We rent camera drones to film crews and flying schools, and the units come back scuffed, crashed and full of dust.
We need an 8-inch FPV quadcopter that our own bench staff can keep flying.

1. It carries 2 kg strapped on top, battery and filming camera together. At least one strap is our 20 mm webbing.
2. It runs on a six-cell lithium pack, 22.2 V nominal, with an XT60 plug. At full throttle each rotor gives 27 N of static thrust at 15,500 rpm. It must be able to hover with the 2 kg on board until the pack is empty.
3. It weighs 650 g without battery.
4. It fits our cases ready to fly: 510 x 460 mm in plan and 70 mm high, with the video antenna unscrewed and no battery.
5. The pilot's camera is the 19 mm wide type with M2 side threads. It can be set anywhere from level to 40 degrees up with a hand key. A flat surface met nose-first must not touch the lens.
6. Video goes out at 5.8 GHz and 2.5 W through an SMA antenna. Control comes in at 915 MHz.
7. Our stock of spares must fit: flight boards with 4 mm holes for M3 screws on a 30.5 mm square, and motors with four M3 screws on a 19 mm circle.
8. Bench staff replace a propeller, a motor or a broken arm with hand tools and no soldering.
9. A horizontal knock of 70 N at the end of an arm or on the nose does no damage.
10. It flies in dry weather, from dusty ground and wet grass.
11. We expect 2,000 a year. This is a mid-priced product: cost matters, but less than time out of service.

## Design

**What the brief means in newtons**

I take 0.72 kg for the aircraft, my estimate, and 2 kg on top. That weighs 2.72 x 9.81 = 26.7 N, so each rotor carries 6.7 N in a hover. Full thrust is 4 x 27 = 108 N, four times the weight. In a full-power climb the payload presses on its plate with 2 x 108 / 2.72 = 79 N. The arm takes two cases: 27 N upward at the motor, and 70 N sideways at its end.

**Decisions**

1. **A wide X with a 330 mm diagonal.** The rotors sit 253 mm apart across and 212 mm fore and aft. Blades 203 mm across then pass each other with 9 mm to spare; at a 316 mm diagonal they would touch. A square X on the same diagonal leaves 30 mm between discs, but its blade tips come within 15 mm of the centre line. Here they stay 25 mm away, which leaves more room for the camera's view and the payload.

2. **Four separate arms between two floor plates.** A one-piece frame is lighter and has fewer screws, but one broken arm scraps it and everything has to come off. Here each arm has three M3 screws. The roots butt on a small centre block, which takes an inward push.

3. **Frame of carbon-fibre epoxy sheet, listed as phenolic laminate and held below 50 MPa.** The arms are 8 mm thick and nearly 16 mm wide.
   - Thrust at the outermost root screw: 27 N x 123 mm = 3.3 N m. On (15.8 - 3.2) x 8² / 6 = 134 mm³ that is 25 MPa.
   - Side knock: 70 N x 147 mm = 10.3 N m. On about 260 mm³ beside the same hole that is 40 MPa.
   - The floor plates are 2.5 mm thick and the top plate 3 mm. A pack 150 mm long puts 26 N of the climb load on the 49 mm between the middle posts: 26 x 49 / 8 = 160 N mm on 23.6 mm³, or 7 MPa. All 79 N on one spot midway between them make 79 x 49 / 4 = 968 N mm, or 41 MPa; a 2 mm plate has only 10.5 mm³ there and would see 92 MPa.

4. **Direct-drive outrunner motors.** A small geared motor would add a gearbox to be hit and serviced. A 28 x 12 mm stator at 900 rpm per volt idles at 20,000 rpm on 22.2 V, so 15,500 rpm leaves voltage for the load.
   - The motor gives 0.25 N m lasting and 0.42 N m at its 41 A peak.
   - Scaled with thrust, the hover needs 0.42 x 6.7 / 27 = 0.10 N m.
   - At peak the motor delivers 0.42 x 1,623 rad/s = 680 W. Ideal air needs 500 W for 27 N on this disc. The propeller must therefore be 74% efficient, which is high for a moulded one.

5. **Motor structure.** Two 5 x 11 x 5 mm bearings sit in the base's tube. Thrust pulls the shaft up, and a screw and washer at its lower end pass the force to the lower bearing and the shoulder above it. A spring washer preloads the pair with 6 N in the same direction. The air gap is 0.2 mm for torque; tolerances can take 0.14 mm of it.

6. **Propeller drive through the bell.** The nut clamps the hub onto 24 grooves in the bell's cap. At 2 kN of clamp, friction alone holds about 2,000 x 0.15 x 5 mm = 1.5 N m, against 0.42. A coloured sticker shows the direction and is peeled off for flight.

7. **A milled cage round the camera.** Two 7075-T6 aluminium hoops carry a 2 mm laminate plate each, and the camera turns between the plates. Wave washers of 60 N hold the angle by friction. The hoops reach at least 3 mm past the lens at every angle from 0 to 40 degrees.

8. **Electrics that come apart at the arm.** Each motor has a three-pole plug tied to its arm, so no iron is needed to change a motor. Two boards float on silicone grommets on four M3 screws in a 30.5 mm square, with 8.4 mm between them, and eight of the twelve motor tails run through that gap. The battery lead leaves on the left and is tied to the side guard's front sleeve.

9. **Antennas behind the frame.** Carbon shields radio, so both stand aft of the plates on a flexible seat. The control dipole lies more than 20 mm below the rear blades. Both antenna leads have a slack loop, so the seat can bend or be lifted off.

**Making 2,000 a year**

- Plates, arms, centre block and camera plates: routed from sheet. No tooling, and a changed hole costs nothing. Inside corners keep the cutter's radius.
- Hoops: milled from plate, tapped, anodised.
- Motor base and bell cap: turned from 6061-T6 bar, then milled, so bearing seats and spigots run true.
- Flux ring: turned from steel tube and coated. Shaft: turned from stainless 420, hardened, ground.
- Propellers: moulded in PA6-GF30 with the bore drilled afterwards. 8,000 a year pays for the moulds.
- Side guards and tail seat: moulded in TPU, with draft.
- Stickers and labels: die-cut PET.
- Bought: stators, magnets, bearings, screws, standoffs, camera, radio units, plugs, capacitors. Both boards are placed and reflowed.

**Assembly**

1. Set the bottom plate on a jig with a centre pin and a rest under each motor hole. Add the standoff screws, centre block, arms and middle plate with its press nuts.
2. Fit standoffs, stack screws and arm screws, then the camera hoops and their cross bar.
3. Build and balance the motors, screw them on from below, plug them in and tie the plugs.
4. Fit the speed controller with its capacitors, solder on the motor tails and the battery lead, then fit the flight controller and the four lock nuts.
5. Fit camera, transmitter, receiver, guards and tail seat, and plug in the antenna leads.
6. Close the top plate with eight screws. Fit stickers, propellers and nuts last.

To change an arm, cut its tie and unplug the motor. Take off the top plate and that corner's stack nut, draw three screws from below and pull the arm out.

**Check against the brief**

1. 2 kg on top: met for a centred pack 150 mm long and up to 45 mm wide, which clears the blades by 7 mm and puts 7 MPa in the top plate; the arms see 25 MPa at full thrust, but the floor plates that hold them still need the trial load under 9. Met too for a load that rests on one spot midway between the posts: in a full-power climb it makes 41 MPa, below the 50 MPa limit. The filming camera must sit on top of the pack, above the blades; ahead of the pack, even the same width would leave only 25 - 22.5 = 2.5 mm. The 20 mm strap fits the rear slots, 25 mm long; the 17 mm front slots take narrower webbing.
2. 27 N at 15,500 rpm: not shown, and to be tested on a thrust stand. The 74% it asks of a moulded propeller is doubtful, so a better blade or a stronger motor has to be worked out first. The speed controller allows all four rotors their peak for ten seconds; the 60 A limit then leaves 15 A a motor, which gives at least 27 x 15 / 41 = 10 N a rotor, against 6.7 N in a hover. Hover: at most 4 x 10 A = 40 A, inside the battery plug's 60 A and the motor plugs' 30 A each; how warm the battery plug gets before the pack is empty is to be tested.
3. 650 g: missed. I estimate about 718 g with propeller nuts. Arms thinned to their 50 MPa would not save enough, and smaller motors would cost thrust, so a question to you: is 718 g acceptable?
4. Case: met, 456 x 415 mm and 60 mm high with the battery lead laid down.
5. Camera: met. It turns from 19 degrees down to 61 up, and the hoops shield the lens by at least 3 mm.
6. Radio: both links are fitted; range to be tested.
7. Spares: met, 4 mm holes for M3 screws on a 30.5 mm square, and four M3 screws on a 19 mm circle.
8. Repair without soldering: met for propeller and arm, and for a spare motor whose leads already end in the matching three-pole plug. A motor with bare leads would need soldering first, so a spares kit, not drawn up yet, must hold a three-pole plug on short leads with crimp sleeves, joined with a hand crimper; that joint has to be tested at 41 A.
9. 70 N knock: to be tested. The arm sees 40 MPa and a hoop's front rib about 95 MPa, against 50 MPa for the laminate and a yield of about 500 MPa for 7075-T6; the floor plates round the root screws need a trial load, sideways and at full thrust.
10. Dust and wet grass: to be tested. The motors are open for cooling, and grit can enter the 0.2 mm gap. A screen or a wider gap, which costs torque, has to be worked out, and the open boards need a protective lacquer that isn't specified yet.
11. Cost: not costed. Parts, moulds and the bench time of each repair have to be priced before release.

**Trade-offs, accepted or still open**

- Four motors at peak draw about 165 A through a 60 A battery plug, and 41 A each through a 30 A motor plug. Even lasting torque on all four is 95 A. The speed controller is set to allow the peak for ten seconds, then to hold the battery plug to 60 A and each motor plug to 30 A; how hot the plugs get in those ten seconds is to be tested. Until then I don't accept this one: if they overheat, the peak must be cut or shortened, so tell me how long you need full thrust.
- There is no switch or fuse; pulling the battery plug is the only hard isolation.
- Missed, and not accepted as it stands: a battery lead that stays clear of the blades. Its loose end can reach the front left propeller. The left guard must hold the battery plug itself, clear of the blades and of the guard's USB opening, and the pack's own lead must run under a strap; the plug's place and the length of both leads have to be worked out, and the guard's mould changes.
- The aircraft lands on twelve screw heads, which will wear. They hold the arms, and a worn socket would stop a repair, so landing pads must still be added.

The model that follows does not have the holder for the battery plug or the landing pads yet. I will not release it for building until both are made and you have answered on the weight and on how long you need full thrust.

design.py (build123d, millimetres) builds the pieces and their assembly, and ends with product, the parts list, where each made piece names the folder of its shop programs. Its other words: bodies: what moves as one, the first standing still; joins: how the copies of a body hold; joints: a tree, each at 0 in the pose drawn; holds_by: the pair that keeps a setting, or hand, or load; cables: drawn only; order: each copy with the way it comes from, and how far; show: about six seconds of the product at work; in_place: wound, tied or threaded where it sits; carries: the load of its use; yearly: how many are made in a year; spec: the ratings, loads, sizes and flows of such a product; drives: what moves each axis; tools: tool points with their payload; balances: it walks, flies, swims or balances; tolerances: datums, sizes and fits that matter, by piece. Part 1 of 2:

FILE: design.py
"""8-inch FPV camera quadcopter: carbon X frame, four 2812 outrunners, two-board stack. The nose points to -y, the left side to +x."""
import math

from build123d import *


# ---------------------------------------------------------------- frame
DIAGONAL, ROTOR_ANGLE, BEAM_ANGLE = 330, 40, 38.5
MOTOR_X = DIAGONAL / 2 * math.cos(math.radians(ROTOR_ANGLE))
MOTOR_Y = DIAGONAL / 2 * math.sin(math.radians(ROTOR_ANGLE))
CORNERS = [(1, -1), (-1, -1), (-1, 1), (1, 1)]  # front left, front right, rear right, rear left
FLOOR_T, TOP_T, ARM_T, PAD_T, STANDOFF_H, STANDOFF_D = 2.5, 3, 8, 6, 24, 5
M3_HEAD, M3_WASHER, M3_CLEAR, M2_CLEAR = 3, 0.5, 3.2, 2.2
BOTTOM_Z = M3_HEAD + M3_WASHER
ARM_Z = BOTTOM_Z + FLOOR_T
ARM_TOP = ARM_Z + ARM_T
DECK_Z = ARM_TOP + FLOOR_T
TOP_Z = DECK_Z + STANDOFF_H
STACK, STACK_SCREW_L = 30.5, 35  # standard square of flight stacks; the screws stand 2 proud of their lock nuts
ARM_BOLT, MID_POST, TAIL_POST, HOOP_SCREW = (31.5, 27.8), (15.8, 24.5), (11.3, 85.5), (13.5, -73)
PRESS_NUT_HOLE, PRESS_NUT_H, PRESS_NUT_SHANK, PRESS_NUT_KNURL = 4.2, 1.5, 1.5, 0.08  # M3 broaching nut for laminates
NOSE_EAR_Y = -77
INSIDE_R = 1.5  # left by the router in every inside corner

# Half outlines from nose to tail: x, y, corner radius.
TOP_OUTLINE = [(0, -63, 0), (9.5, -63, 9), (9.5, NOSE_EAR_Y, 1), (16.5, NOSE_EAR_Y, 1), (16.5, -68, 6), (19.5, -62, 6), (17.5, -50, 30), (19.5, -34, 30), (19.5, -17, 4),
               (13.5, -10, 4), (13.5, 10, 4), (19.3, 17, 4), (19, 43, 20), (17.3, 55, 30), (19.3, 71, 8), (16.5, 77, 1), (9.5, 77, 1.5), (9.5, 80.2, 1.5),
               (15.3, 80.2, 1), (15.3, 89.5, 3.5), (7.3, 89.5, 2.5), (7, 81, 5.5), (0, 81, 0)]
STRAP_SLOT_W = 4.5
TOP_SLOTS = [(9, -52.5, 17), (-9, -52.5, 17), (0, -47.5, 17), (10, 56.5, 25), (-10, 56.5, 25)]  # x, y, length
CHEVRON_TIPS, CHEVRON_HALF, CHEVRON_W, CHEVRON_SWEEP = (10, 22), 10.5, 6.5, 7
CROSS_L, CROSS_W, VENT_HOLE = 18, 4, (0, -36.5, 1.5)
LOBE = [(18.6, 9, 12), (40.3, 28.6, 5), (34.2, 36.5, 5)]  # the floor plates' ears over the arm roots
MIDDLE_NOSE = [(0, -21, 0), (8, -21, 3), (11.5, -30.5, 4)]
MIDDLE_TAIL = [(18, 34, 8), (15.8, 52, 30), (16.8, 72, 20), (15.5, 89.8, 4), (0, 89.8, 0)]
BOTTOM_NOSE = [(0, -81, 0), (8, -81, 3), (10, -83, 2), (17, -83, 2), (17, -72, 15), (19.5, -64, 10), (16.5, -52, 20), (18.5, -37, 8)]
BOTTOM_TAIL = [(12, 30, 12), (0, 30, 0)]
BOTTOM_SLOTS, MIDDLE_SLOTS = [(9.5, -46, 18), (-9.5, -46, 18), (0, -67, 16)], [(0, 54, 26)]

# The arm lies along its own x with the motor at the origin; +y is the side toward the aircraft's centre line.
ARM_OUTLINE = [(-120, -6.8, 100), (-27, -8, 20), (-7.5, -14.5, 4), (0, -12.5, 8), (7.5, -14.5, 4), (24.5, -3.5, 2), (24.5, 3.5, 2),
               (7.5, 14.5, 4), (0, 12.5, 8), (-6, 14.3, 4), (-16, 7.5, 8), (-30, 8.6, 30), (-95, 8.7, 100)]
ARM_ROOT_INNER, ARM_ROOT_OUTER = (1, 18), (7.3, 1)  # in the aircraft's plan
ARM_RAMP, ARM_EDGE, TIE_SPAN = (-31, -17), 0.8, (-7.15, 8.7)
BLOCK_X, BLOCK_Y, BLOCK_PLAY = 7, 16, 0.1  # centre block
JIG_HOLE = 5  # the assembly jig's middle pin passes the bottom plate, the centre block and the middle plate
MOTOR_PCD, SHAFT_END_HOLE = 19, 8  # four M3 on a 19 mm circle, the standard of 28 mm motors

# ---------------------------------------------------------------- camera cage
CAMERA_W, CAMERA_Y, CAMERA_Z, CAMERA_TILT = 19, -76, 25, 25  # 19 mm micro camera standard
HOOP_W, HOOP_EDGE, CHEEK_T, WAVE_T = 7, 0.5, 2, 0.5
STEP_R, EAR_PLAY = 1.3, 0.2
STEP_Y = NOSE_EAR_Y - EAR_PLAY - STEP_R  # the cutter's radius at the hoop's step ends ahead of the top plate
HOOP_OUTLINE = [(-58, ARM_Z, 1), (-58, 16.8, 2), (-67, 23.2, 4), (-70, 31, 8), (-68.8, TOP_Z, 1), (STEP_Y, TOP_Z, STEP_R), (STEP_Y, TOP_Z + TOP_T, 0.55),
                (-89, 41.5, 15), (-97.3, 22, 17), (-85.5, ARM_Z, 6)]  # y, z, radius
HOOP_WINDOW = [(-62, 11, 1.5), (-78.5, 11, 1.5), (-81.5, 16.5, 3), (-90.3, 16.5, 2), (-93.8, 23, 8), (-87, 38, 11), (-77, 38, 2), (-75.5, 30, 8), (-70.9, 20.7, 4), (-62, 14, 2)]
REBATE_Y, REBATE_Z = -80, 29.5  # the camera plate's seat
CHEEK_OUTLINE = [(-58, 6.2, 1), (-58, 16.8, 2), (-67, 23.2, 4), (-70, 29.2, 1), (-77, 29.2, 1.5), (-78.5, 33.5, 1.5), (-83, 32, 2), (-82.5, 27.5, 3), (-85, 23, 3), (-82, 18, 3), (-79, 16, 2), (-78, 6.2, 1)]
CHEEK_SCREWS = [(-63.6, 17.6), (-71, 8.8)]
CHEEK_SPARE_HOLES = [(-81, 22.5), (-80, 29.5), (-76.5, 20)]
HOOP_FEET, HOOP_FOOT_X, HOOP_TAP = (-65.5, -76), 14, 6
BAR_Y, BAR_Z, BAR_SINK_D, BAR_SINK = -84.5, 12, 6, 1
TILT_STOPS = (-44, 36)  # the camera meets the cross bar and its plates' screws; flown at 0 to 40 degrees above level

# ---------------------------------------------------------------- guards, tail seat, antennas
DRAFT = 0.6
SLEEVE_D, SLEEVE_BORE, SLEEVE_H = 8, 5.1, STANDOFF_H - 0.2
GUARD_X, GUARD_Y, GUARD_H, GUARD_WALL, GUARD_BEND = 24.8, 19, 20, 1.6, 4
USB_NOTCH_W, USB_NOTCH_Z = 13, 12
ANTENNA_LEAN, SMA_Y, SMA_Z, SMA_D, SMA_HOLE, SMA_AF = 27, 91, 36, 6.35, 6.5, 8  # SMA, 1/4-36
SMA_HEX_T, SMA_TAIL, KEY_PLAY, KEY_FRONT, KEY_REAR = 2, 5, 0.1, 86.5, 6.5  # the pocket that keys the socket's hexagon
SEAT_HALF, SEAT_WALL, SEAT_FRONT, SEAT_REAR, SEAT_DRAFT = 10.3, 2.2, 85, 113, 3
DIPOLE_Y, DIPOLE_Z, DIPOLE_SPAN, DIPOLE_D, DIPOLE_MOUTH = 107.5, 19.8, 143, 4, 3.2
FEED_W, FEED_Y, DIPOLE_TIE_X, DIPOLE_TIE_SLOT = 7, (103.5, 110), 4.7, (2.2, 1.2)  # the dipole's feed block, with a tie at each side
SMA_NUT_T, PLUG_FROM, PLUG_TO, STEM_TO, RADOME_D, RADOME_L = 1.8, 4, 12.5, 144.5, 15, 21

# ---------------------------------------------------------------- motor 2812, heights from the arm's top face
FOOT_T, FOOT_D, BASE_HUB_D, TUBE_D, TUBE_TOP = 4, 5.8, 15, 13, 21.5
BEARING_BORE, BEARING_D, BEARING_W, INNER_RING_D = 5, 11, 5, 6.9  # 685ZZ
LOWER_BEARING_Z, TUBE_BORE, BEARING_SEAT = 2.5, 9.8, BEARING_D - 0.01
UPPER_BEARING_Z = TUBE_TOP - BEARING_W
STATOR_D, STATOR_H, STATOR_Z, SLOTS, POLES = 28, 12, 8.5, 12, 14
YOKE_D, TOOTH_W, SHOE_T, SLOT_MOUTH, COIL_END = 16.4, 2.4, 1, 1.6, 1.9
AIR_GAP, MAGNET_T, MAGNET_ARC, GLUE = 0.2, 1, 19.5, 0.015  # the rest of the bell's wall is the flux ring, which carries the magnets' flux back
COMB_H, COMB_PLAY = 1.5, 0.4  # the cap's teeth between the magnets, and a magnet's play there in degrees
BELL_D, BELL_Z, RING_TOP = 33.2, 6.5, 22.7
RING_BORE, MAGNET_TOP = STATOR_D + 2 * (AIR_GAP + MAGNET_T), STATOR_Z + STATOR_H
STATOR_SEAT, SPIGOT_D = TUBE_D - 2 * GLUE, RING_BORE - 2 * GLUE
CAP_Z, CAP_BORE, CAP_CEILING, CAP_RIM_TOP, CAP_TOP, CAP_SEAT_D = MAGNET_TOP - COMB_H, 28.7, 23.7, 26.6, 28, 14
TAG_LAND_D, TAG_Z = 19, CAP_TOP - 0.5  # the tag lies round the propeller's seat and below it, out of the clamp
SERRATIONS, SERRATION_DEPTH, SERRATION_FROM = 24, 0.4, 4  # 90 degree grooves in the propeller's seat
SPOKES, SPOKE_W, WINDOW_Z, WINDOW_CORNER = 6, 4.6, 23.5, 2.8
COLLAR_D, CAP_HOLE, CAP_PRESS, PRESS = 7.6, 5.5, 0.02, 0.03
JOURNAL_D, PRELOAD_BORE, PRELOAD_H = BEARING_BORE - 0.01, 5.2, 0.5  # the journal slides into the bearings, and a spring washer takes up the end play
PUTTY_T, PUTTY_H, PUTTY_ARC = 0.8, 1.6, 25
SHAFT_D, SHAFT_TOP, THREAD_L, SHAFT_TAP, TIP_HOLE = 5, 46, 11.5, 7, (2, 3)
LEAD_Z, TAIL_R = 2.3, 13
EDGE = 0.3

# ---------------------------------------------------------------- propeller 8 x 4.5, three blades
PROP_D, BLADES, HUB_D, HUB_H, HUB_BORE, HUB_EDGE = 203, 3, 15, 8, 5.1, 0.4
HUB_CORES, HUB_CORE_D, HUB_CORE_R, HUB_CORE_H = 6, 2.2, 5, 6
NUT_FLANGE, NUT_THREAD, NUT_H = 11.8, 4.7, 7.1  # DIN 6926 M5
CAMBER = 0.035
BLADE_LAND = 0.6  # edges thick enough for the melt to fill
# radius, leading edge, trailing edge, height of the chord on the blade's axis, blade angle, thickness
BLADE = [(4.5, 4, -4.2, 4.2, 27, 2.6), (10, 5.4, -6.3, 4.5, 25, 2.6), (17, 7, -8.7, 4.8, 23, 2.4), (25, 8.9, -10.4, 5.2, 21, 2.2), (33, 10.2, -11, 5.6, 19, 2.1),
         (42, 10.7, -10.8, 5.9, 17.5, 1.9), (52, 10.5, -9.8, 6.2, 16, 1.8), (62, 10, -8.1, 6.3, 15, 1.6), (72, 9.2, -6.4, 6.3, 14, 1.5), (82, 7.8, -5.1, 6.3, 12.5, 1.3),
         (90, 5.9, -4.2, 6.2, 11.5, 1.2), (96, 3.9, -3.6, 6.1, 11, 1.1), (PROP_D / 2, 1.6, -2.8, 6, 10, 1)]
TAG_R, TAG_CORNER, TAG_T, TAG_HOLE = 17.2, 2, 0.3, CAP_SEAT_D + 0.5
SPIN = [-1, 1, -1, 1]  # +1 is anticlockwise from above; each propeller has the hand that its tag asks for, teal clockwise and red anticlockwise
BLADE_AT, BELL_AT, TAG_AT = [59, -2, -3.5, 58], [22, 8, 20, 12], [25, 45, 55, 50]

# ---------------------------------------------------------------- electrics
BOARD_T, BOARD_HOLE, GROMMET_D, GROMMET_SHORT, GROMMET_LONG = 1.6, 4, 6, 1.2, 4.2
ESC_Z = DECK_Z + PRESS_NUT_H + GROMMET_SHORT
FC_Z = ESC_Z + BOARD_T + 2 * GROMMET_LONG
ESC_CORNER = [(23.1, 17, 2), (19.5, 20, 2), (11.5, 20, 1)]
ESC_REAR, TONGUE_HALF, TONGUE_END = 23.6, 10.6, -46  # the tongue at the front carries the battery lead and the capacitors
ESC_OUTLINE = [(0, TONGUE_END, 0), (TONGUE_HALF, TONGUE_END, 2), (TONGUE_HALF, -25, 2), (11.5, -23, 2), *[(x, -y, r) for x, y, r in ESC_CORNER[::-1]], *ESC_CORNER, (11.5, ESC_REAR, 1), (0, ESC_REAR, 0)]
FC_OUTLINE = [(0, -19.5, 0), (19.5, -19.5, 3.5), (19.5, 19.5, 3.5), (0, 19.5, 0)]
PHASE_PAD, PHASE_PITCH, END_PHASE_X = 21.2, 5.8, 8.9  # each motor has two pads on a side edge and one on an end edge
BATTERY_PAD, BATTERY_HOLE = (4.3, -28), 3
ESC_SOCKET, FC_ESC_SOCKET, FC_VIDEO_SOCKET, FC_CAMERA_SOCKET, SOCKET_Z = (0, 22.8), (-5.8, 18.7), (4.2, 18.7), (4, -18.7), 1.5  # mouths of the SH sockets
FC_RECEIVER_PADS, RECEIVER_PAD_PITCH = (10.2, 15.4), 1.6
CAPACITOR_D, CAPACITOR_L, CAPACITOR_X, CAPACITOR_Y, CAPACITOR_TIE_Y = 10, 16, 5.2, -38, -43.5  # two lie side by side under the tongue
CAPACITOR_PITCH, CAPACITOR_LEAD, CAPACITOR_SLEEVE, CAPACITOR_HOLE, CAPACITOR_PAD_Y = 5, 0.8, 1.4, 1, -34.5
CAPACITOR_PADS = [(side * CAPACITOR_X + leg * CAPACITOR_PITCH / 2, CAPACITOR_PAD_Y) for side in (1, -1) for leg in (-1, 1)]
VTX_W, VTX_L, VTX_H, VTX_Y, VTX_HOLES = 28, 32, 12, 56, 20  # 20 mm mounting square
RX_W, RX_L, RX_H, RX_Y = 11, 14, 3.5, 82.5
MMCX_AT, MMCX_PIN, MMCX_BODY, MMCX_TOP = (-10, VTX_Y + VTX_L / 2, DECK_Z + 4), 2.4, 3.6, 6  # MMCX socket in the transmitter's rear face
UFL_AT, UFL_D, UFL_H, UFL_TAIL = (-2.5, RX_Y - 4.5, DECK_Z + RX_H), 2, 1.2, 4  # U.FL socket on the receiver, ahead of the tail seat
MR30_AT, MR30_W, MR30_H, MR30_PITCH, MR30_NOSE, SHEATH_L, PLUG_L, SOCKET_L, TIE_SEAT = -110, 13, 6, 3.4, 6, 6.5, 9, 3, 2
TIE_W, TIE_T, TIE_AT = 1.8, 0.8, MR30_AT + SHEATH_L + PLUG_L + TIE_SEAT / 2
SLEEVE_FROM, SLEEVE_TO = -32, -15
PHASE_D, LEAD_D, CORE_D, SH_PITCH = 2.1, 4, 0.9, 1
LEAD_TIE_Z, LEAD_TIE_W, LEADS_AT_TIE = 38.2, 2.5, [(24, -30.3), (24, -34.9)]
XT60_PITCH, XT60_PIN, XT60_SHEATH, XT60_L, XT60_W, XT60_H = 7.2, 3.5, 9, 16, 15.6, 8.2  # XT60 standard
XT60_BACK, XT60_WAY, XT60_ROLL = (68.4, -57.8, 85), (0.9, -0.39, 0.17), 222
LABEL_W, LABEL_T, LABEL_R, LABEL_Y, WARNING_Y = 24.5, 0.2, 1, (-8, 21.5), (-21.3, -8.2)

ON_FLOOR = (Align.CENTER, Align.CENTER, Align.MIN)


# ================================================================ sketches
def rounded(corners):
    """A polygon of (x, y, radius) corners."""
    turn = sum(a[0] * b[1] - a[1] * b[0] for a, b in zip(corners, corners[1:] + corners[:1]))
    with BuildSketch() as shape:
        Polygon(*[c[:2] for c in corners[::1 if turn > 0 else -1]], align=None)
        for radius in sorted({c[2] for c in corners} - {0}):
            fillet([v for v in shape.vertices() if any(r == radius and math.dist((x, y), (v.X, v.Y)) < 1e-4 for x, y, r in corners)], radius)
    return shape.sketch


def symmetric(half):
    """The outline whose +x half is given."""
    side = [c for c in half if c[0]]
    return rounded(side + [(-x, y, r) for x, y, r in side[::-1]])


def pair(x, y):
    return [(x, y), (-x, y)]


def four(x, y):
    return [(sx * x, sy * y) for sx, sy in CORNERS]


def slots(rows):
    with BuildSketch() as shape:
        for x, y, length in rows:
            with Locations((x, y)):
                SlotOverall(length, STRAP_SLOT_W, rotation=90)
    return shape.sketch


def on_arm(x, y):
    """A point of the aircraft's plan, in the rear left arm's coordinates."""
    p = Vector(x - MOTOR_X, y - MOTOR_Y).rotate(Axis.Z, -BEAM_ANGLE)
    return p.X, p.Y


STACK_HOLES, ARM_BOLTS, MID_POSTS, TAIL_POSTS = four(STACK / 2, STACK / 2), four(*ARM_BOLT), four(*MID_POST), pair(*TAIL_POST)
TOP_SCREWS = pair(*HOOP_SCREW) + MID_POSTS + TAIL_POSTS
FOOT_SCREWS = [p for y in HOOP_FEET for p in pair(HOOP_FOOT_X, y)]
VTX_SCREWS = [(x, VTX_Y + y) for x, y in four(VTX_HOLES / 2, VTX_HOLES / 2)]
MOTOR_SCREWS = four(MOTOR_PCD / math.sqrt(8), MOTOR_PCD / math.sqrt(8))
ROOT_HOLES = [on_arm(STACK / 2, STACK / 2), on_arm(*ARM_BOLT), on_arm(*MID_POST)]
EARS = [(x, -y, r) for x, y, r in LOBE[::-1]] + LOBE


# ================================================================ carbon pieces
def make_top_plate():
    with BuildPart() as plate:
        with BuildSketch():
            add(symmetric(TOP_OUTLINE))
            add(slots(TOP_SLOTS), mode=Mode.SUBTRACT)
            for way in (1, -1):
                for tip in CHEVRON_TIPS:
                    wing = [(CHEVRON_HALF, tip + CHEVRON_SWEEP, INSIDE_R), (CHEVRON_HALF, tip + CHEVRON_SWEEP + CHEVRON_W, INSIDE_R)]
                    corners = [(0, tip, 3), *wing, (0, tip + CHEVRON_W, 3), *[(-x, y, r) for x, y, r in wing[::-1]]]
                    add(rounded([(x, way * y, r) for x, y, r in corners]), mode=Mode.SUBTRACT)
                SlotOverall(CROSS_L, CROSS_W, rotation=way * 45, mode=Mode.SUBTRACT)
        extrude(amount=TOP_T)
        with Locations(*TOP_SCREWS):
            Hole(M3_CLEAR / 2)
        with Locations(VENT_HOLE[:2]):
            Hole(VENT_HOLE[2] / 2)
    return plate.part


def make_middle_plate():
    with BuildPart() as plate:
        with BuildSketch():
            add(symmetric(MIDDLE_NOSE + EARS + MIDDLE_TAIL))
            add(slots(MIDDLE_SLOTS), mode=Mode.SUBTRACT)
        extrude(amount=FLOOR_T)
        with Locations(*STACK_HOLES, *ARM_BOLTS):
            Hole(PRESS_NUT_HOLE / 2)
        with Locations(*MID_POSTS, *TAIL_POSTS):
            Hole(M3_CLEAR / 2)
        with Locations(*VTX_SCREWS):
            Hole(M2_CLEAR / 2)
        Hole(JIG_HOLE / 2)
    return plate.part


def make_bottom_plate():
    with BuildPart() as plate:
        with BuildSketch():
            add(symmetric(BOTTOM_NOSE + EARS + BOTTOM_TAIL))
            add(slots(BOTTOM_SLOTS), mode=Mode.SUBTRACT)
        extrude(amount=FLOOR_T)
        with Locations(*STACK_HOLES, *ARM_BOLTS, *MID_POSTS, *FOOT_SCREWS):
            Hole(M3_CLEAR / 2)
        Hole(JIG_HOLE / 2)
    return plate.part


def arm(hand):
    """An arm with its top face on z = 0. The underside rises to the motor pad."""
    reach = 1 + BLOCK_PLAY * math.hypot(1 / BLOCK_X, 1 / BLOCK_Y)
    end_inner = (ARM_ROOT_INNER[0], BLOCK_Y * (reach - ARM_ROOT_INNER[0] / BLOCK_X))
    end_outer = (BLOCK_X * (reach - ARM_ROOT_OUTER[1] / BLOCK_Y), ARM_ROOT_OUTER[1])
    root = [(*on_arm(*p), 1) for p in (ARM_ROOT_INNER, end_inner, end_outer)]
    with BuildPart() as beam:
        extrude(rounded([(x, hand * y, r) for x, y, r in ARM_OUTLINE + root]), -ARM_T)
        chamfer(beam.faces().sort_by(Axis.Z)[-1].edges(), ARM_EDGE)
        with BuildSketch(Plane.XZ):
            Polygon((ARM_RAMP[0], -ARM_T), (BELL_D, -ARM_T), (BELL_D, -PAD_T), (ARM_RAMP[1], -PAD_T), align=None)
        extrude(amount=BELL_D, both=True, mode=Mode.SUBTRACT)
        with Locations(*MOTOR_SCREWS, *[(x, hand * y) for x, y in ROOT_HOLES]):
            Hole(M3_CLEAR / 2)
        Hole(SHAFT_END_HOLE / 2)
    return beam.part


def make_arm_a():
    """Rear left and front right."""
    return arm(1)


def make_arm_b():
    """Front left and rear right: the mirror image."""
    return arm(-1)


def make_centre_block():
    """The four arm roots butt on its flanks"""
    with BuildPart() as block:
        extrude(rounded([(BLOCK_X, 0, 2), (0, BLOCK_Y, 1), (-BLOCK_X, 0, 2), (0, -BLOCK_Y, 1)]), ARM_T)
        Hole(JIG_HOLE / 2)
    return block.part


def make_camera_plate():
    with BuildPart() as plate:
        extrude(rounded(CHEEK_OUTLINE), CHEEK_T)
        with Locations((CAMERA_Y, CAMERA_Z), *CHEEK_SCREWS, *CHEEK_SPARE_HOLES):
            Hole(M2_CLEAR / 2)
    return plate.part


# ================================================================ camera hoops
def hoop_blank(side):
    """A hoop lying flat: x and y are the aircraft's y and z, the inner face is z = 0, the outer face lies toward side."""
    with BuildPart() as body:
        with BuildSketch():
            add(rounded(HOOP_OUTLINE))
            add(rounded(HOOP_WINDOW), mode=Mode.SUBTRACT)
        extrude(amount=side * HOOP_W)
    return body.part


def hoop(side):
    outer = Plane.XY.offset(side * HOOP_W)
    with BuildPart() as body:
        add(hoop_blank(side))
        chamfer(body.faces().sort_by(Axis.Z)[-1 if side > 0 else 0].edges(), HOOP_EDGE)
        extrude(rounded([(REBATE_Y, 0, 0), (0, 0, 0), (0, REBATE_Z, 0), (REBATE_Y, REBATE_Z, 0)]), side * CHEEK_T, mode=Mode.SUBTRACT)
        with Locations(*CHEEK_SCREWS):
            Hole(2 / 2)
        with Locations((BAR_Y, BAR_Z)):
            Hole(M3_CLEAR / 2)
        with Locations(outer), Locations((BAR_Y, BAR_Z)):
            Cylinder(BAR_SINK_D / 2, 2 * BAR_SINK, mode=Mode.SUBTRACT)
        with Locations(Plane((HOOP_SCREW[1], TOP_Z, side * (HOOP_SCREW[0] - CAMERA_W / 2)), z_dir=(0, -1, 0))):
            Cylinder(3 / 2, HOOP_TAP, align=ON_FLOOR, mode=Mode.SUBTRACT)
            Cylinder(2.5 / 2, HOOP_TAP + 1.5, align=ON_FLOOR, mode=Mode.SUBTRACT)
        with Locations(*[Plane((y, ARM_Z, side * (HOOP_FOOT_X - CAMERA_W / 2)), z_dir=(0, 1, 0)) for y in HOOP_FEET]):
            Cylinder(3 / 2, HOOP_TAP, align=ON_FLOOR, mode=Mode.SUBTRACT)
    return body.part


def make_left_hoop():
    return hoop(1)


def make_right_hoop():
    return hoop(-1)


# ================================================================ mouldings
def sleeves(places):
    """The tubes that slide over two standoffs."""
    with BuildPart() as tubes:
        with BuildSketch():
            with Locations(*places):
                Circle(SLEEVE_D / 2)
        extrude(amount=SLEEVE_H, taper=DRAFT)
    return tubes.part


def guard_wall(height):
    """The guard's wall in plan at that height: it bows out from one standoff to the next."""
    (x, y), half = MID_POST, GUARD_WALL / 2 - height * math.tan(math.radians(DRAFT))
    lean = math.atan2(y - GUARD_Y, GUARD_X - x)
    face, back = ([(x + t * math.sin(lean), y + t * math.cos(lean), 0), (GUARD_X + t, GUARD_Y + t * math.tan(math.pi / 4 - lean / 2), GUARD_BEND + t)] for t in (half, -half))
    mirrored = lambda side: [(u, -v, r) for u, v, r in side[::-1]]
    return Pos(0, 0, height) * rounded(face + mirrored(face) + (back + mirrored(back))[::-1])


def guard(usb_notch):
    x, y = MID_POST
    with BuildPart() as body:
        loft([guard_wall(0), guard_wall(GUARD_H)], ruled=True)
        add(sleeves([(x, y), (x, -y)]))
        with Locations((x, y), (x, -y)):
            Hole(SLEEVE_BORE / 2)
        if usb_notch:
            with BuildSketch(Plane.YZ.offset(x + SLEEVE_D / 2)):
                add(rounded([(-USB_NOTCH_W / 2, USB_NOTCH_Z, 2), (USB_NOTCH_W / 2, USB_NOTCH_Z, 2), (USB_NOTCH_W / 2 + 1, SLEEVE_H, 0), (-USB_NOTCH_W / 2 - 1, SLEEVE_H, 0)]))
            extrude(amount=SLEEVE_D, mode=Mode.SUBTRACT)
    return body.part


def make_left_guard():
    return guard(usb_notch=True)


def make_right_guard():
    return guard(usb_notch=False)


SMA_AXIS = Plane((0, SMA_Y, SMA_Z), x_dir=(1, 0, 0), z_dir=(0, math.sin(math.radians(ANTENNA_LEAN)), math.cos(math.radians(ANTENNA_LEAN))))
SEAT_DECK = Plane((0, SMA_Y, SMA_Z - DECK_Z), x_dir=SMA_AXIS.x_dir, z_dir=SMA_AXIS.z_dir)


def seat_wedge(wall):
    """The tail seat's outside, or with a wall the room inside it, which is open to the front."""
    front = SEAT_FRONT - (4 if wall else 0)
    with BuildPart() as wedge:
        half = SEAT_HALF - wall - (0.9 if wall else 0)
        extrude(rounded([(half, front, 0), (half, SEAT_REAR - wall, 4 - wall), (-half, SEAT_REAR - wall, 4 - wall), (-half, front, 0)]), SLEEVE_H, taper=SEAT_DRAFT)
        split(bisect_by=SEAT_DECK.offset(-wall), keep=Keep.BOTTOM)
    return wedge.part


def dipole_clip():
    with BuildSketch(Plane.YZ) as clip:
        with Locations((DIPOLE_Y, DIPOLE_Z - DECK_Z)):
            Circle(DIPOLE_D / 2)
        add(rounded([(DIPOLE_Y + s * w / 2, z, 0) for s, w, z in ((-1, DIPOLE_D, 0), (1, DIPOLE_D, 0), (1, DIPOLE_MOUTH - 0.4, DIPOLE_Z - DECK_Z), (-1, DIPOLE_MOUTH - 0.4, DIPOLE_Z - DECK_Z))]))
    return clip.sketch


def socket_key():
    """The pad under the deck in which four flats of the SMA socket's hexagon lie; it is open to the front."""
    flats = SMA_AF + KEY_PLAY
    with BuildPart() as pad:
        with BuildSketch(SEAT_DECK.offset(-SEAT_WALL)):
            Rectangle(2 * (SEAT_HALF - SEAT_WALL), 2 * KEY_REAR)
            RegularPolygon(flats / 2, 6, major_radius=False, rotation=30, mode=Mode.SUBTRACT)
            Rectangle(flats, KEY_REAR, align=(Align.CENTER, Align.MAX), mode=Mode.SUBTRACT)
        extrude(amount=-SMA_HEX_T)
        split(bisect_by=Plane.XZ.offset(-KEY_FRONT), keep=Keep.BOTTOM)
    return pad.part


def tie_slots():
    """Through the deck, ahead of the dipole and behind it, for each of its two ties."""
    with BuildPart() as pins:
        with BuildSketch(Plane.XY.offset(DIPOLE_Z - DECK_Z)), Locations((0, DIPOLE_Y)), GridLocations(2 * DIPOLE_TIE_X, DIPOLE_D + TIE_T, 2, 2):
            Rectangle(*DIPOLE_TIE_SLOT)
        extrude(amount=SLEEVE_H)
    return pins.part


def make_tail_seat():
    with BuildPart() as seat:
        add(seat_wedge(0))
        add(seat_wedge(SEAT_WALL), mode=Mode.SUBTRACT)
        add(socket_key())
        add(tie_slots(), mode=Mode.SUBTRACT)
        add(sleeves(TAIL_POSTS))
        with Locations(*TAIL_POSTS):
            Hole(SLEEVE_BORE / 2)
        with Locations(SEAT_DECK):
            Cylinder(SMA_HOLE / 2, 3 * SEAT_WALL, mode=Mode.SUBTRACT)
        extrude(dipole_clip(), SEAT_HALF + 1, both=True, mode=Mode.SUBTRACT)
    return seat.part


def blade_line(row, hand, at):
    """The point of a blade's mean line at that fraction of the chord from the leading edge."""
    r, lead, trail, height, angle, _ = row
    y = lead + (trail - lead) * at
    return Vector(r, hand * y, height + y * math.tan(math.radians(angle)) + 4 * CAMBER * (lead - trail) * at * (1 - at))


def blade_section(row, hand):
    """A cambered section, thickest at a third of the chord, with a land at each edge."""
    stations = [0, 0.04, 0.12, 0.25, 0.42, 0.6, 0.8, 1]
    half = [BLADE_LAND / 2 + (row[5] - BLADE_LAND) / 2 * 2.6 * math.sqrt(s) * (1 - s) for s in stations]
    upper, lower = ([blade_line(row, hand, s) + Vector(0, 0, way * h) for s, h in zip(stations, half)] for way in (1, -1))
    return Wire([Edge.make_spline(upper, parameters=stations), Edge.make_line(upper[-1], lower[-1]), Edge.make_spline(lower, parameters=stations), Edge.make_line(lower[0], upper[0])])


def blade(hand):
    with BuildPart() as body:
        loft([Face(blade_section(row, hand)) for row in BLADE])
    return body.part


def hub():
    top = HUB_D - 2 * HUB_H * math.tan(math.radians(DRAFT))
    return turned([(0, 0), (HUB_D, 0), (top, HUB_H - HUB_EDGE), (top - 2 * HUB_EDGE, HUB_H), (0, HUB_H)])


def propeller(hand):
    with BuildPart() as prop:
        add(hub())
        with PolarLocations(0, BLADES):
            add(blade(hand))
        Hole(HUB_BORE / 2)
        with PolarLocations(HUB_CORE_R, HUB_CORES, start_angle=30):
            Cone(HUB_CORE_D / 2, HUB_CORE_D / 2 - 0.1, HUB_CORE_H, align=ON_FLOOR, mode=Mode.SUBTRACT)
    return prop.part


def make_propeller_cw():
    return propeller(-1)


def make_propeller_ccw():
    return propeller(1)


# ================================================================ die-cut film
def make_direction_tag():
    """A low-tack sticker on the bell; the pilot peels it off when the propellers are fitted for flight."""
    with BuildPart() as tag:
        with BuildSketch():
            RegularPolygon(TAG_R, 6)
            fillet(vertices(), TAG_CORNER)
            Circle(TAG_HOLE / 2, mode=Mode.SUBTRACT)
        extrude(amount=TAG_T)
    return tag.part


def label(span):
    with BuildPart() as film:
        with BuildSketch():
            RectangleRounded(LABEL_W, span[1] - span[0], LABEL_R)
        extrude(amount=LABEL_T)
    return film.part


def make_top_label():
    return label(LABEL_Y)


def make_warning_label():
    return label(WARNING_Y)


# ================================================================ motor
def turned(profile):
    """A solid of revolution from its (diameter, z) corners."""
    with BuildPart() as body:
        with BuildSketch(Plane.XZ):
            add(rounded([(d / 2, z, 0) for d, z in profile]))
        revolve(axis=Axis.Z)
    return body.part


FLANGE_D = MOTOR_PCD + FOOT_D
BASE_SKIN = [(FLANGE_D, 0), (FLANGE_D, FOOT_T), (BASE_HUB_D, FOOT_T), (BASE_HUB_D, STATOR_Z), (STATOR_SEAT, STATOR_Z), (STATOR_SEAT, TUBE_TOP - EDGE), (STATOR_SEAT - 2 * EDGE, TUBE_TOP)]
BASE_BORE = [(BEARING_SEAT + 2 * EDGE, TUBE_TOP), (BEARING_SEAT, TUBE_TOP - EDGE), (BEARING_SEAT, UPPER_BEARING_Z), (TUBE_BORE, UPPER_BEARING_Z),
             (TUBE_BORE, LOWER_BEARING_Z + BEARING_W), (BEARING_SEAT, LOWER_BEARING_Z + BEARING_W), (BEARING_SEAT, EDGE), (BEARING_SEAT + 2 * EDGE, 0)]


def base_feet():
    with BuildSketch() as feet:
        Circle(BASE_HUB_D / 2 + 0.3)
        for turn in (45, -45):
            SlotOverall(FLANGE_D - 0.1, FOOT_D, rotation=turn)
        fillet(vertices().filter_by(lambda v: abs(math.hypot(v.X, v.Y) - BASE_HUB_D / 2 - 0.3) < 0.01 and min(abs(v.X), abs(v.Y)) > 1), 2.2)
    return feet.sketch


def make_motor_base():
    with BuildPart() as base:
        add(turned(BASE_SKIN + BASE_BORE))
        extrude(base_feet(), TUBE_TOP, mode=Mode.INTERSECT)
        with Locations(*MOTOR_SCREWS):
            Hole(3 / 2)
    return base.part


CAP_SKIN = [(SPIGOT_D - 2 * EDGE, CAP_Z), (SPIGOT_D, CAP_Z + EDGE), (SPIGOT_D, RING_TOP), (BELL_D, RING_TOP), (BELL_D, CAP_RIM_TOP - 1), (BELL_D - 2, CAP_RIM_TOP),
            (TAG_LAND_D, TAG_Z), (CAP_SEAT_D, TAG_Z), (CAP_SEAT_D, CAP_TOP)]
CAP_INSIDE = [(CAP_HOLE, CAP_TOP), (CAP_HOLE, CAP_CEILING + EDGE), (CAP_HOLE + 2 * EDGE, CAP_CEILING), (CAP_BORE, CAP_CEILING), (CAP_BORE, CAP_Z)]


def cap_window():
    """The gap between two spokes, on +x; it runs out through the rim."""
    apex, outer = SPOKE_W / 2 / math.sin(math.pi / SPOKES), BELL_D / 2 + 3
    half = (outer - apex) * math.tan(math.pi / SPOKES)
    return rounded([(apex, 0, WINDOW_CORNER), (outer, -half, 0), (outer, half, 0)])


def magnet_pocket():
    """The room for a magnet's end between two teeth of the spigot, on +x."""
    slope = math.tan(math.radians(MAGNET_ARC + COMB_PLAY) / 2)
    return [(x, side * x * slope, 0) for x, side in ((CAP_BORE / 2 - 2, 1), (CAP_BORE / 2 - 2, -1), (BELL_D / 2, -1), (BELL_D / 2, 1))]


def serration():
    """One groove of the propeller's seat, on +x, open to the outside."""
    half, length = SERRATION_DEPTH + 0.1, CAP_SEAT_D / 2 + 1 - SERRATION_FROM
    with BuildPart() as groove:
        with BuildSketch(Plane.XY.offset(CAP_TOP + 0.1)), Locations((SERRATION_FROM + length / 2, 0)):
            SlotCenterToCenter(length, 2 * half)
        extrude(amount=0.02 - half, taper=45)
    return groove.part


def make_bell_cap():
    with BuildPart() as cap:
        add(turned(CAP_SKIN + CAP_INSIDE))
        with BuildSketch(Plane.XY.offset(WINDOW_Z)):
            with PolarLocations(0, SPOKES):
                add(cap_window())
        extrude(amount=CAP_TOP, mode=Mode.SUBTRACT)
        with BuildSketch(Plane.XY.offset(CAP_Z)):
            with PolarLocations(0, POLES):
                add(rounded(magnet_pocket()))
        extrude(amount=COMB_H, mode=Mode.SUBTRACT)
        with PolarLocations(0, SERRATIONS):
            add(serration(), mode=Mode.SUBTRACT)
    return cap.part


def make_flux_ring():
    with BuildPart() as ring:
        with BuildSketch(Plane.XY.offset(BELL_Z)):
            Circle(BELL_D / 2)
            Circle(RING_BORE / 2, mode=Mode.SUBTRACT)
        extrude(amount=RING_TOP - BELL_Z)
        chamfer(ring.faces().sort_by(Axis.Z)[-1].inner_wires()[0].edges(), EDGE)
    return ring.part


SHAFT_Z, COLLAR_Z, CAP_SEAT = LOWER_BEARING_Z, TUBE_TOP + PRELOAD_H, CAP_HOLE + CAP_PRESS
SHAFT_LOWER = [(JOURNAL_D - 2 * EDGE, SHAFT_Z), (JOURNAL_D, SHAFT_Z + EDGE), (JOURNAL_D, COLLAR_Z), (COLLAR_D, COLLAR_Z)]
SHAFT_UPPER = [(COLLAR_D, CAP_CEILING), (CAP_SEAT, CAP_CEILING), (CAP_SEAT, CAP_TOP - 0.7), (SHAFT_D, CAP_TOP - 0.2), (SHAFT_D, SHAFT_TOP - 0.6), (SHAFT_D - 1.2, SHAFT_TOP)]


def make_motor_shaft():
    with BuildPart() as shaft:
        add(turned([(0, SHAFT_Z), *SHAFT_LOWER, *SHAFT_UPPER, (0, SHAFT_TOP)]))
        with Locations((0, 0, SHAFT_Z)):
            Cylinder(3 / 2, SHAFT_TAP, align=ON_FLOOR, mode=Mode.SUBTRACT)
            Cylinder(2.5 / 2, SHAFT_TAP + 1.5, align=ON_FLOOR, mode=Mode.SUBTRACT)
        with Locations((0, 0, SHAFT_TOP)):
            Hole(TIP_HOLE[0] / 2, TIP_HOLE[1])
    return shaft.part


def make_stator_core():
    with BuildPart() as core:
        with BuildSketch(Plane.XY.offset(STATOR_Z)):
            Circle(STATOR_D / 2)
            Circle(STATOR_D / 2 - SHOE_T, mode=Mode.SUBTRACT)
            with PolarLocations(STATOR_D / 2, SLOTS, start_angle=180 / SLOTS):
                Rectangle(4 * SHOE_T, SLOT_MOUTH, mode=Mode.SUBTRACT)
            with PolarLocations(0, SLOTS):
                Rectangle(STATOR_D / 2 - SHOE_T / 2, TOOTH_W, align=(Align.MIN, Align.CENTER))
            Circle(YOKE_D / 2)
            Circle(TUBE_D / 2, mode=Mode.SUBTRACT)
        extrude(amount=STATOR_H)
    return core.part


def make_winding():
    """Twelve coils, the bridges between them and the three soldered phase ends"""
    middle, ends = STATOR_Z + STATOR_H / 2, (YOKE_D / 2 + 0.3, STATOR_D / 2 - SHOE_T - 0.5)
    with BuildPart() as coil:
        for r in ends:
            with BuildSketch(Plane.YZ.offset(r)), Locations((0, middle)):
                RectangleRounded(2 * r * math.tan(math.pi / SLOTS) - 0.3, STATOR_H + 2 * COIL_END, 1.8)
        loft(ruled=True)
        with Locations((0, 0, middle)):
            Box(STATOR_D, TOOTH_W, STATOR_H, mode=Mode.SUBTRACT)
    with BuildPart() as winding:
        with PolarLocations(0, SLOTS):
            add(coil.part)
        with BuildSketch(Plane.XY.offset(STATOR_Z - COIL_END - 0.6)):
            Circle(ends[0] + 2)
            Circle(ends[0] + 0.4, mode=Mode.SUBTRACT)
        extrude(amount=1)
        with Locations((-TAIL_R, 0, LEAD_Z - PHASE_D / 2)):
            Box(TAIL_R - ends[0] - 1, 3 * PHASE_D + 0.4, STATOR_Z - COIL_END - LEAD_Z + PHASE_D / 2 - 0.3, align=(Align.MIN, Align.CENTER, Align.MIN))
    return winding.part


def make_magnet():
    with BuildPart() as magnet:
        with BuildSketch(Plane.XZ), Locations((STATOR_D / 2 + AIR_GAP, STATOR_Z)):
            Rectangle(MAGNET_T - GLUE, STATOR_H, align=(Align.MIN, Align.MIN))
        revolve(axis=Axis.Z, revolution_arc=MAGNET_ARC)
    return magnet.part


def make_balancing_putty():
    with BuildPart() as dab:
        with BuildSketch(Plane.XZ), Locations((RING_BORE / 2, STATOR_Z)):
            Rectangle(PUTTY_T, PUTTY_H, align=(Align.MAX, Align.MAX))
        revolve(axis=Axis.Z, revolution_arc=PUTTY_ARC)
    return dab.part


# ================================================================ standard parts
def ring(outer, bore, height):
    with BuildPart() as body:
        Cylinder(outer / 2, height, align=ON_FLOOR)
        Hole(bore / 2)
    return body.part


def make_bearing_outer_ring():
    return ring(BEARING_D, INNER_RING_D + 0.4, BEARING_W)


def make_bearing_inner_ring():
    return ring(INNER_RING_D, BEARING_BORE, BEARING_W)


def make_preload_washer():
    """It stands 0.85 high when free and presses with 6 N, the same way as the thrust; drawn as the room that it fills when squeezed"""
    return ring(INNER_RING_D, PRELOAD_BORE, PRELOAD_H)


def make_washer():
    return ring(7, M3_CLEAR, M3_WASHER)


def make_wave_washer():
    """It stands 0.9 high when free, and is drawn as the room that it fills when squeezed"""
    return ring(5, M2_CLEAR, WAVE_T)


def make_standoff():
    return ring(STANDOFF_D, 3, STANDOFF_H)


def make_cross_bar():
    return ring(STANDOFF_D, 3, CAMERA_W)


def screw(d, length, head, key):
    """head: its (diameter, z) corners; key: the socket's size across flats."""
    with BuildPart() as body:
        add(turned([(0, -length), (0.77 * d, -length), (d, 0.12 * d - length), (d, 0), *head, (0, head[-1][1])]))
        with BuildSketch(Plane.XY.offset(head[-1][1])):
            RegularPolygon(key / 2, 6, major_radius=False)
        extrude(amount=-0.55 * head[-1][1], mode=Mode.SUBTRACT)
    return body.part


def cap_screw(length):
    return screw(3, length, [(5.5, 0), (5.5, 2.7), (5, M3_HEAD)], 2.5)


def button_screw(length):
    return screw(3, length, [(5.7, 0), (5.7, 0.25), (5.2, 0.66), (4.1, 1.2), (2.5, 1.65)], 2)


def small_screw(length):
    return screw(2, length, [(3.8, 0), (3.8, 1.8), (3.5, 2)], 1.5)


def nut(d, flats, height, collar=0):
    with BuildPart() as body:
        with BuildSketch():
            RegularPolygon(flats / 2, 6, major_radius=False)
        extrude(amount=height)
        if collar:
            with Locations((0, 0, height)):
                Cone(0.47 * flats, 0.4 * flats, collar, align=ON_FLOOR)
        Hole(d / 2)
    return body.part


def make_propeller_nut():
    """DIN 6926; its flange spreads 2 kN over the hub. Supplied loose, and fitted for flight"""
    with BuildPart() as body:
        add(nut(SHAFT_D, 8, NUT_THREAD, NUT_H - NUT_THREAD))
        add(turned([(SHAFT_D, 0), (NUT_FLANGE, 0), (NUT_FLANGE, 1), (7.6, 1.7), (SHAFT_D, 1.7)]))
    return body.part


def make_stack_nut():
    return nut(3, 5.5, 2.4, 1.6)


def make_press_nut():
    """The crests of its knurl, 4.7 across, broach their own grooves in the plate; the shank is drawn plain"""
    shank = PRESS_NUT_HOLE + PRESS_NUT_KNURL
    return turned([(3, -PRESS_NUT_SHANK), (shank - 2 * EDGE, -PRESS_NUT_SHANK), (shank, EDGE - PRESS_NUT_SHANK), (shank, 0), (5.6, 0), (5.6, PRESS_NUT_H), (3, PRESS_NUT_H)])


def make_grommet():
    """As the stack nut squeezes it, with the board on z = 0"""
    return turned([(3.1, -GROMMET_SHORT), (GROMMET_D, -GROMMET_SHORT), (GROMMET_D, 0), (BOARD_HOLE, 0), (BOARD_HOLE, BOARD_T), (GROMMET_D, BOARD_T), (GROMMET_D, BOARD_T + GROMMET_LONG), (3.1, BOARD_T + GROMMET_LONG)])


# ================================================================ boards
def make_speed_controller():
    with BuildPart() as board:
        extrude(symmetric(ESC_OUTLINE), BOARD_T)
        with Locations(*STACK_HOLES):
            Hole(BOARD_HOLE / 2)
        with Locations(*pair(*BATTERY_PAD)):
            Hole(BATTERY_HOLE / 2)
        with Locations(*CAPACITOR_PADS):
            Hole(CAPACITOR_HOLE / 2)
    return board.part


def make_flight_controller():
    with BuildPart() as board:
        extrude(symmetric(FC_OUTLINE), BOARD_T)
        with Locations(*STACK_HOLES):
            Hole(BOARD_HOLE / 2)
    return board.part


# ================================================================ bought units
def make_capacitor():
    """It lies against the board's underside, z = 0, and its sleeved leads turn up through the board"""
    axis = -CAPACITOR_D / 2
    with BuildPart() as can:
        with Locations(Plane((0, CAPACITOR_Y, axis), z_dir=(0, -1, 0))):
            Cylinder(CAPACITOR_D / 2, CAPACITOR_L, align=ON_FLOOR)
        fillet(can.edges().filter_by(GeomType.CIRCLE), 0.6)
        for x, y in pair(CAPACITOR_PITCH / 2, CAPACITOR_PAD_Y):
            with BuildLine() as lead:
                FilletPolyline((x, CAPACITOR_Y - 1, axis), (x, y, axis), (x, y, -0.5), radius=2)
            with BuildSketch(Plane((x, CAPACITOR_Y - 1, axis), z_dir=(0, 1, 0))):
                Circle(CAPACITOR_SLEEVE / 2)
            sweep(path=lead.line)
            with Locations((x, y, -0.5)):
                Cylinder(CAPACITOR_LEAD / 2, BOARD_T + 0.5, align=ON_FLOOR)
    return can.part


def tie_loop(corners, width):
    """A cable tie's strap, drawn tight round that outline in x and z."""
    with BuildPart() as strap:
        with BuildSketch(Plane.XZ):
            offset(add(rounded(corners)), TIE_T)
            add(rounded(corners), mode=Mode.SUBTRACT)
        extrude(amount=width / 2, both=True)
    return strap.part


def make_capacitor_tie():
    """Round both capacitors and the speed controller's tongue, so that they float with the board"""
    side = [(TONGUE_HALF, BOARD_T, 0), (TONGUE_HALF, 0, 0), (CAPACITOR_X + CAPACITOR_D / 2, -CAPACITOR_D / 2 + 0.2, 0), (CAPACITOR_X + CAPACITOR_D / 2, -CAPACITOR_D, CAPACITOR_D / 2)]
    with BuildPart() as tie:
        add(tie_loop(side + [(-x, z, r) for x, z, r in side[::-1]], LEAD_TIE_W))
        with Locations((TONGUE_HALF + 2, 0, -3)):
            Box(3.4, 4.4, 4)
    return tie.part


def make_dipole_tie():
    """Under the dipole, which is its y axis, and over the tail seat's deck"""
    half, slope = DIPOLE_D / 2, math.tan(math.radians(ANTENNA_LEAN))
    deck = SMA_Z - (DIPOLE_Y - SMA_Y) * slope - DIPOLE_Z
    with BuildPart() as tie:
        add(tie_loop([(half, -half, half - 0.05), (half, deck - half * slope, 0), (-half, deck + half * slope, 0), (-half, -half, half - 0.05)], TIE_W))
        with Locations((-half - 2, 0, 4.1)):
            Box(3.2, 3.6, 3.2)
    return tie.part

def make_camera():
    """It looks along +z and turns about x."""
    with BuildPart() as camera:
        with BuildSketch(Plane.XY.offset(-7)):
            RectangleRounded(CAMERA_W, CAMERA_W, 1.5)
        extrude(amount=10)
        with BuildSketch(Plane.XY.offset(3)):
            RectangleRounded(CAMERA_W, CAMERA_W, 1.5)
        with BuildSketch(Plane.XY.offset(6)):
            RectangleRounded(15, 15, 4)
        loft(ruled=True)
        add(turned([(0, 6), (12, 6), (12, 7), (14.4, 7), (14.4, 8.6), (12, 8.6), (12, 9.6), (14, 10.2), (14, 13.4), (13, 14), (9.4, 14), (8.4, 13), (0, 13)]))
        with Locations(*[Plane((s * CAMERA_W / 2, 0, 0), z_dir=(s, 0, 0)) for s in (1, -1)]):
            Hole(2 / 2, 4)
    return camera.part


def make_camera_lens():
    with BuildPart() as lens:
        with BuildSketch(Plane.XZ):
            with BuildLine():
                Polyline((0, 13.9), (0, 13), (4, 13))
                RadiusArc((4, 13), (0, 13.9), -9.4)
            make_face()
        revolve(axis=Axis.Z)
    return lens.part


def make_camera_socket():
    with BuildPart() as socket:
        with Locations((4, CAMERA_W / 2 - 1.5, -7)):
            Box(10, 3, 3.5, align=(Align.CENTER, Align.CENTER, Align.MAX))
    return socket.part


def make_video_transmitter():
    """A board in a finned aluminium case."""
    with BuildPart() as case:
        with BuildSketch():
            RectangleRounded(VTX_W, VTX_L, 1.5)
        extrude(amount=VTX_H)
        with Locations((0, 0, VTX_H)), GridLocations(3, 0, 8, 1):
            Box(1.8, VTX_L, 5, mode=Mode.SUBTRACT)
        with Locations(*[(s * VTX_W / 2, 0, z) for s in (1, -1) for z in (5.5, 8.5)]):
            Box(1.6, VTX_L, 1.2, mode=Mode.SUBTRACT)
        with Locations(*four(VTX_HOLES / 2, VTX_HOLES / 2)):
            Cylinder(2 / 2, 4, align=ON_FLOOR, mode=Mode.SUBTRACT)
        with Locations(Plane((MMCX_AT[0], VTX_L / 2, MMCX_AT[2] - DECK_Z), z_dir=(0, -1, 0))):
            Cylinder(MMCX_PIN / 2, 3, align=ON_FLOOR, mode=Mode.SUBTRACT)
    return case.part


def make_pigtail_plug():
    """A right-angle MMCX plug: the pin points to -y, the cable leaves upward"""
    with BuildPart() as plug:
        Box(MMCX_BODY, MMCX_BODY, MMCX_BODY, align=(Align.CENTER, Align.MIN, Align.CENTER))
        with Locations(Plane.XZ):
            Cylinder((MMCX_PIN + PRESS) / 2, 2.6, align=ON_FLOOR)
        with Locations((0, MMCX_BODY / 2, 0)):
            Cylinder(1.3, MMCX_TOP, align=ON_FLOOR)
    return plug.part


def make_receiver():
    """A board in a clear sleeve, on foam tape"""
    with BuildPart() as unit:
        with BuildSketch(Plane.XZ), Locations((0, RX_H / 2)):
            RectangleRounded(RX_W, RX_H, 1)
        extrude(amount=RX_L / 2, both=True)
        with Locations((UFL_AT[0], UFL_AT[1] - RX_Y, RX_H)):
            Cylinder(UFL_D / 2, UFL_H, align=ON_FLOOR)
    return unit.part


def make_dipole_plug():
    """A U.FL plug; the cable leaves toward +y"""
    with BuildPart() as plug:
        Cylinder(UFL_D / 2 + 0.5, UFL_H + 0.9, align=ON_FLOOR)
        with Locations((0, 0, UFL_H)):
            Box(1.6, UFL_TAIL, 1.4, align=(Align.CENTER, Align.MIN, Align.CENTER))
        Cylinder((UFL_D - PRESS) / 2, UFL_H, align=ON_FLOOR, mode=Mode.SUBTRACT)
    return plug.part


def make_sma_socket():
    with BuildPart() as socket:
        with BuildSketch(Plane.XY.offset(-SEAT_WALL)):
            RegularPolygon(SMA_AF / 2, 6, major_radius=False, rotation=30)
        extrude(amount=-SMA_HEX_T)
        add(turned([(0, -SEAT_WALL - SMA_TAIL), (3.6, -SEAT_WALL - SMA_TAIL), (3.6, -SEAT_WALL), (SMA_D, -SEAT_WALL), (SMA_D, PLUG_FROM + 4.5), (0, PLUG_FROM + 4.5)]))
    return socket.part


def make_sma_nut():
    return nut(SMA_D, SMA_AF, SMA_NUT_T)


def make_antenna_plug():
    with BuildPart() as plug:
        with BuildSketch(Plane.XY.offset(PLUG_FROM + 2)):
            RegularPolygon(SMA_AF / 2, 6, major_radius=False)
        extrude(amount=PLUG_TO - PLUG_FROM - 2)
        with Locations((0, 0, PLUG_FROM)):
            Cylinder(SMA_AF / 2 - 0.1, 2, align=ON_FLOOR)
            Cylinder(SMA_D / 2, 4.5, align=ON_FLOOR, mode=Mode.SUBTRACT)
    return plug.part


def make_antenna_stem():
    return turned([(0, PLUG_TO), (6, PLUG_TO), (5.6, PLUG_TO + 17), (4.2, PLUG_TO + 22), (4.2, STEM_TO), (0, STEM_TO)])


def make_antenna_cap():
    with BuildPart() as cap:
        with Locations((0, 0, STEM_TO + 4)):
            Cylinder(RADOME_D / 2, RADOME_L - 4, align=ON_FLOOR)
        fillet(cap.edges().filter_by(GeomType.CIRCLE), 2.8)
        with Locations((0, 0, STEM_TO)):
            Cone(3.3, 4, 4, align=ON_FLOOR)
    return cap.part


def make_t_antenna():
    """A half-wave dipole along z; its feed points to +x."""
    tip = DIPOLE_SPAN / 2
    half = [(DIPOLE_D, 12), (2.8, 17), (1.4, 18), (1.4, tip - 17), (2.5, tip - 16), (2.5, tip - 7), (3.2, tip - 6), (3.2, tip - 1), (1.6, tip), (0, tip)]
    with BuildPart() as dipole:
        add(turned([(d, -z) for d, z in half[::-1]] + half))
        with Locations((DIPOLE_Y - sum(FEED_Y) / 2, 0, 0)):
            Box(FEED_Y[1] - FEED_Y[0], DIPOLE_D + 0.4, FEED_W)
    return dipole.part


def housing(width, height, length, radius):
    """A connector's shell along +x."""
    with BuildPart() as body:
        with BuildSketch(Plane.YZ):
            RectangleRounded(width, height, radius)
        extrude(amount=length)
    return body.part


def make_plug_sheath():
    """The grey cover over an MR30's solder cups; the wires come in at x = 0."""
    with BuildPart() as sheath:
        with BuildSketch(Plane.YZ):
            RectangleRounded(MR30_W - 1.5, MR30_H - 1.2, 1.2)
        with BuildSketch(Plane.YZ.offset(SHEATH_L)):
            RectangleRounded(MR30_W, MR30_H, 1.5)
        loft(ruled=True)
    return sheath.part


def make_motor_socket():
    """The MR30 half on the speed controller's tails."""
    with BuildPart() as socket:
        add(housing(MR30_W, MR30_H, PLUG_L, 1.5))
        with Locations((PLUG_L - MR30_NOSE, 0, 0)):
            add(housing(MR30_W - 2, MR30_H - 2, MR30_NOSE, 0.8), mode=Mode.SUBTRACT)
    return socket.part


def make_motor_plug():
    """The MR30 half on the motor's leads; the tie lies in its neck."""
    with BuildPart() as plug:
        with Locations((-MR30_NOSE, 0, 0)):
            add(housing(MR30_W - 2 + PRESS, MR30_H - 2 + PRESS, MR30_NOSE, 0.8))
        add(housing(MR30_W - 1, MR30_H - 1, TIE_SEAT, 1))
        with Locations((TIE_SEAT, 0, 0)):
            add(housing(MR30_W, MR30_H, SOCKET_L - TIE_SEAT, 1.5))
    return plug.part


def make_arm_tie():
    """Drawn tight round the arm and the plug's neck; the head lies at the arm's lower edge."""
    arm_half, neck, top = (TIE_SPAN[1] - TIE_SPAN[0]) / 2 + 0.02, MR30_W / 2 - 0.5, MR30_H - 0.5
    inside = [(arm_half, -ARM_T, 0.05), (arm_half, -0.5, 0.5), (neck, top, 0.8), (-neck, top, 0.8), (-arm_half, -0.5, 0.5), (-arm_half, -ARM_T, 0.05)]
    with BuildPart() as tie:
        with BuildSketch(Plane.YZ):
            offset(add(rounded(inside)), TIE_T)
            add(rounded(inside), mode=Mode.SUBTRACT)
        extrude(amount=TIE_W / 2, both=True)
        with Locations((0, arm_half + 1.8, -ARM_T + 0.6)):
            Box(3.8, 3.2, 3.6)
    return tie.part


def make_lead_sleeve():
    with BuildPart() as sleeve:
        with BuildSketch(Plane.YZ.offset(SLEEVE_FROM)), Locations((0, LEAD_Z)):
            SlotOverall(3 * PHASE_D + 2, PHASE_D + 1.6)
            SlotOverall(3 * PHASE_D + 0.6, PHASE_D + 0.2, mode=Mode.SUBTRACT)
        extrude(amount=SLEEVE_TO - SLEEVE_FROM)
    return sleeve.part


def xt60_section(grow=0.0):
    """XT60 outline: two corners are cut off as the key. By the standard, the pin at that end is minus and the one at the square end plus."""
    w, h = XT60_W / 2 + grow, XT60_H / 2 + grow
    return Plane.YZ * rounded([(w, -h, 0.5), (w, h, 0.5), (2.6 - w, h, 0.5), (-w, h - 2.6, 0.5), (-w, 2.6 - h, 0.5), (2.6 - w, -h, 0.5)])


def make_battery_sheath():
    with BuildPart() as sheath:
        loft([xt60_section(-0.7), Pos(XT60_SHEATH, 0, 0) * xt60_section()], ruled=True)
    return sheath.part


def make_battery_plug():
    with BuildPart() as plug:
        extrude(Pos(XT60_SHEATH, 0, 0) * xt60_section(), XT60_L, dir=(1, 0, 0))
        extrude(Pos(XT60_SHEATH + XT60_L / 2, 0, 0) * xt60_section(-0.8), XT60_L / 2, dir=(1, 0, 0), mode=Mode.SUBTRACT)
        with Locations(Plane.YZ.offset(XT60_SHEATH)), Locations(*pair(XT60_PITCH / 2, 0)):
            Hole((XT60_PIN - PRESS) / 2)
        with Locations(*[(XT60_SHEATH + XT60_L / 4, 1, s * XT60_H / 2) for s in (1, -1)]):
            Box(4.5, 10, 1, mode=Mode.SUBTRACT)  # finger grips
    return plug.part


def make_battery_pin():
    with BuildPart() as pin:
        with Locations(Plane.YZ.offset(XT60_SHEATH)):
            Cylinder(XT60_PIN / 2, XT60_L - 1, align=ON_FLOOR)
        fillet(pin.edges().sort_by(Axis.X)[-1], 0.8)
    return pin.part
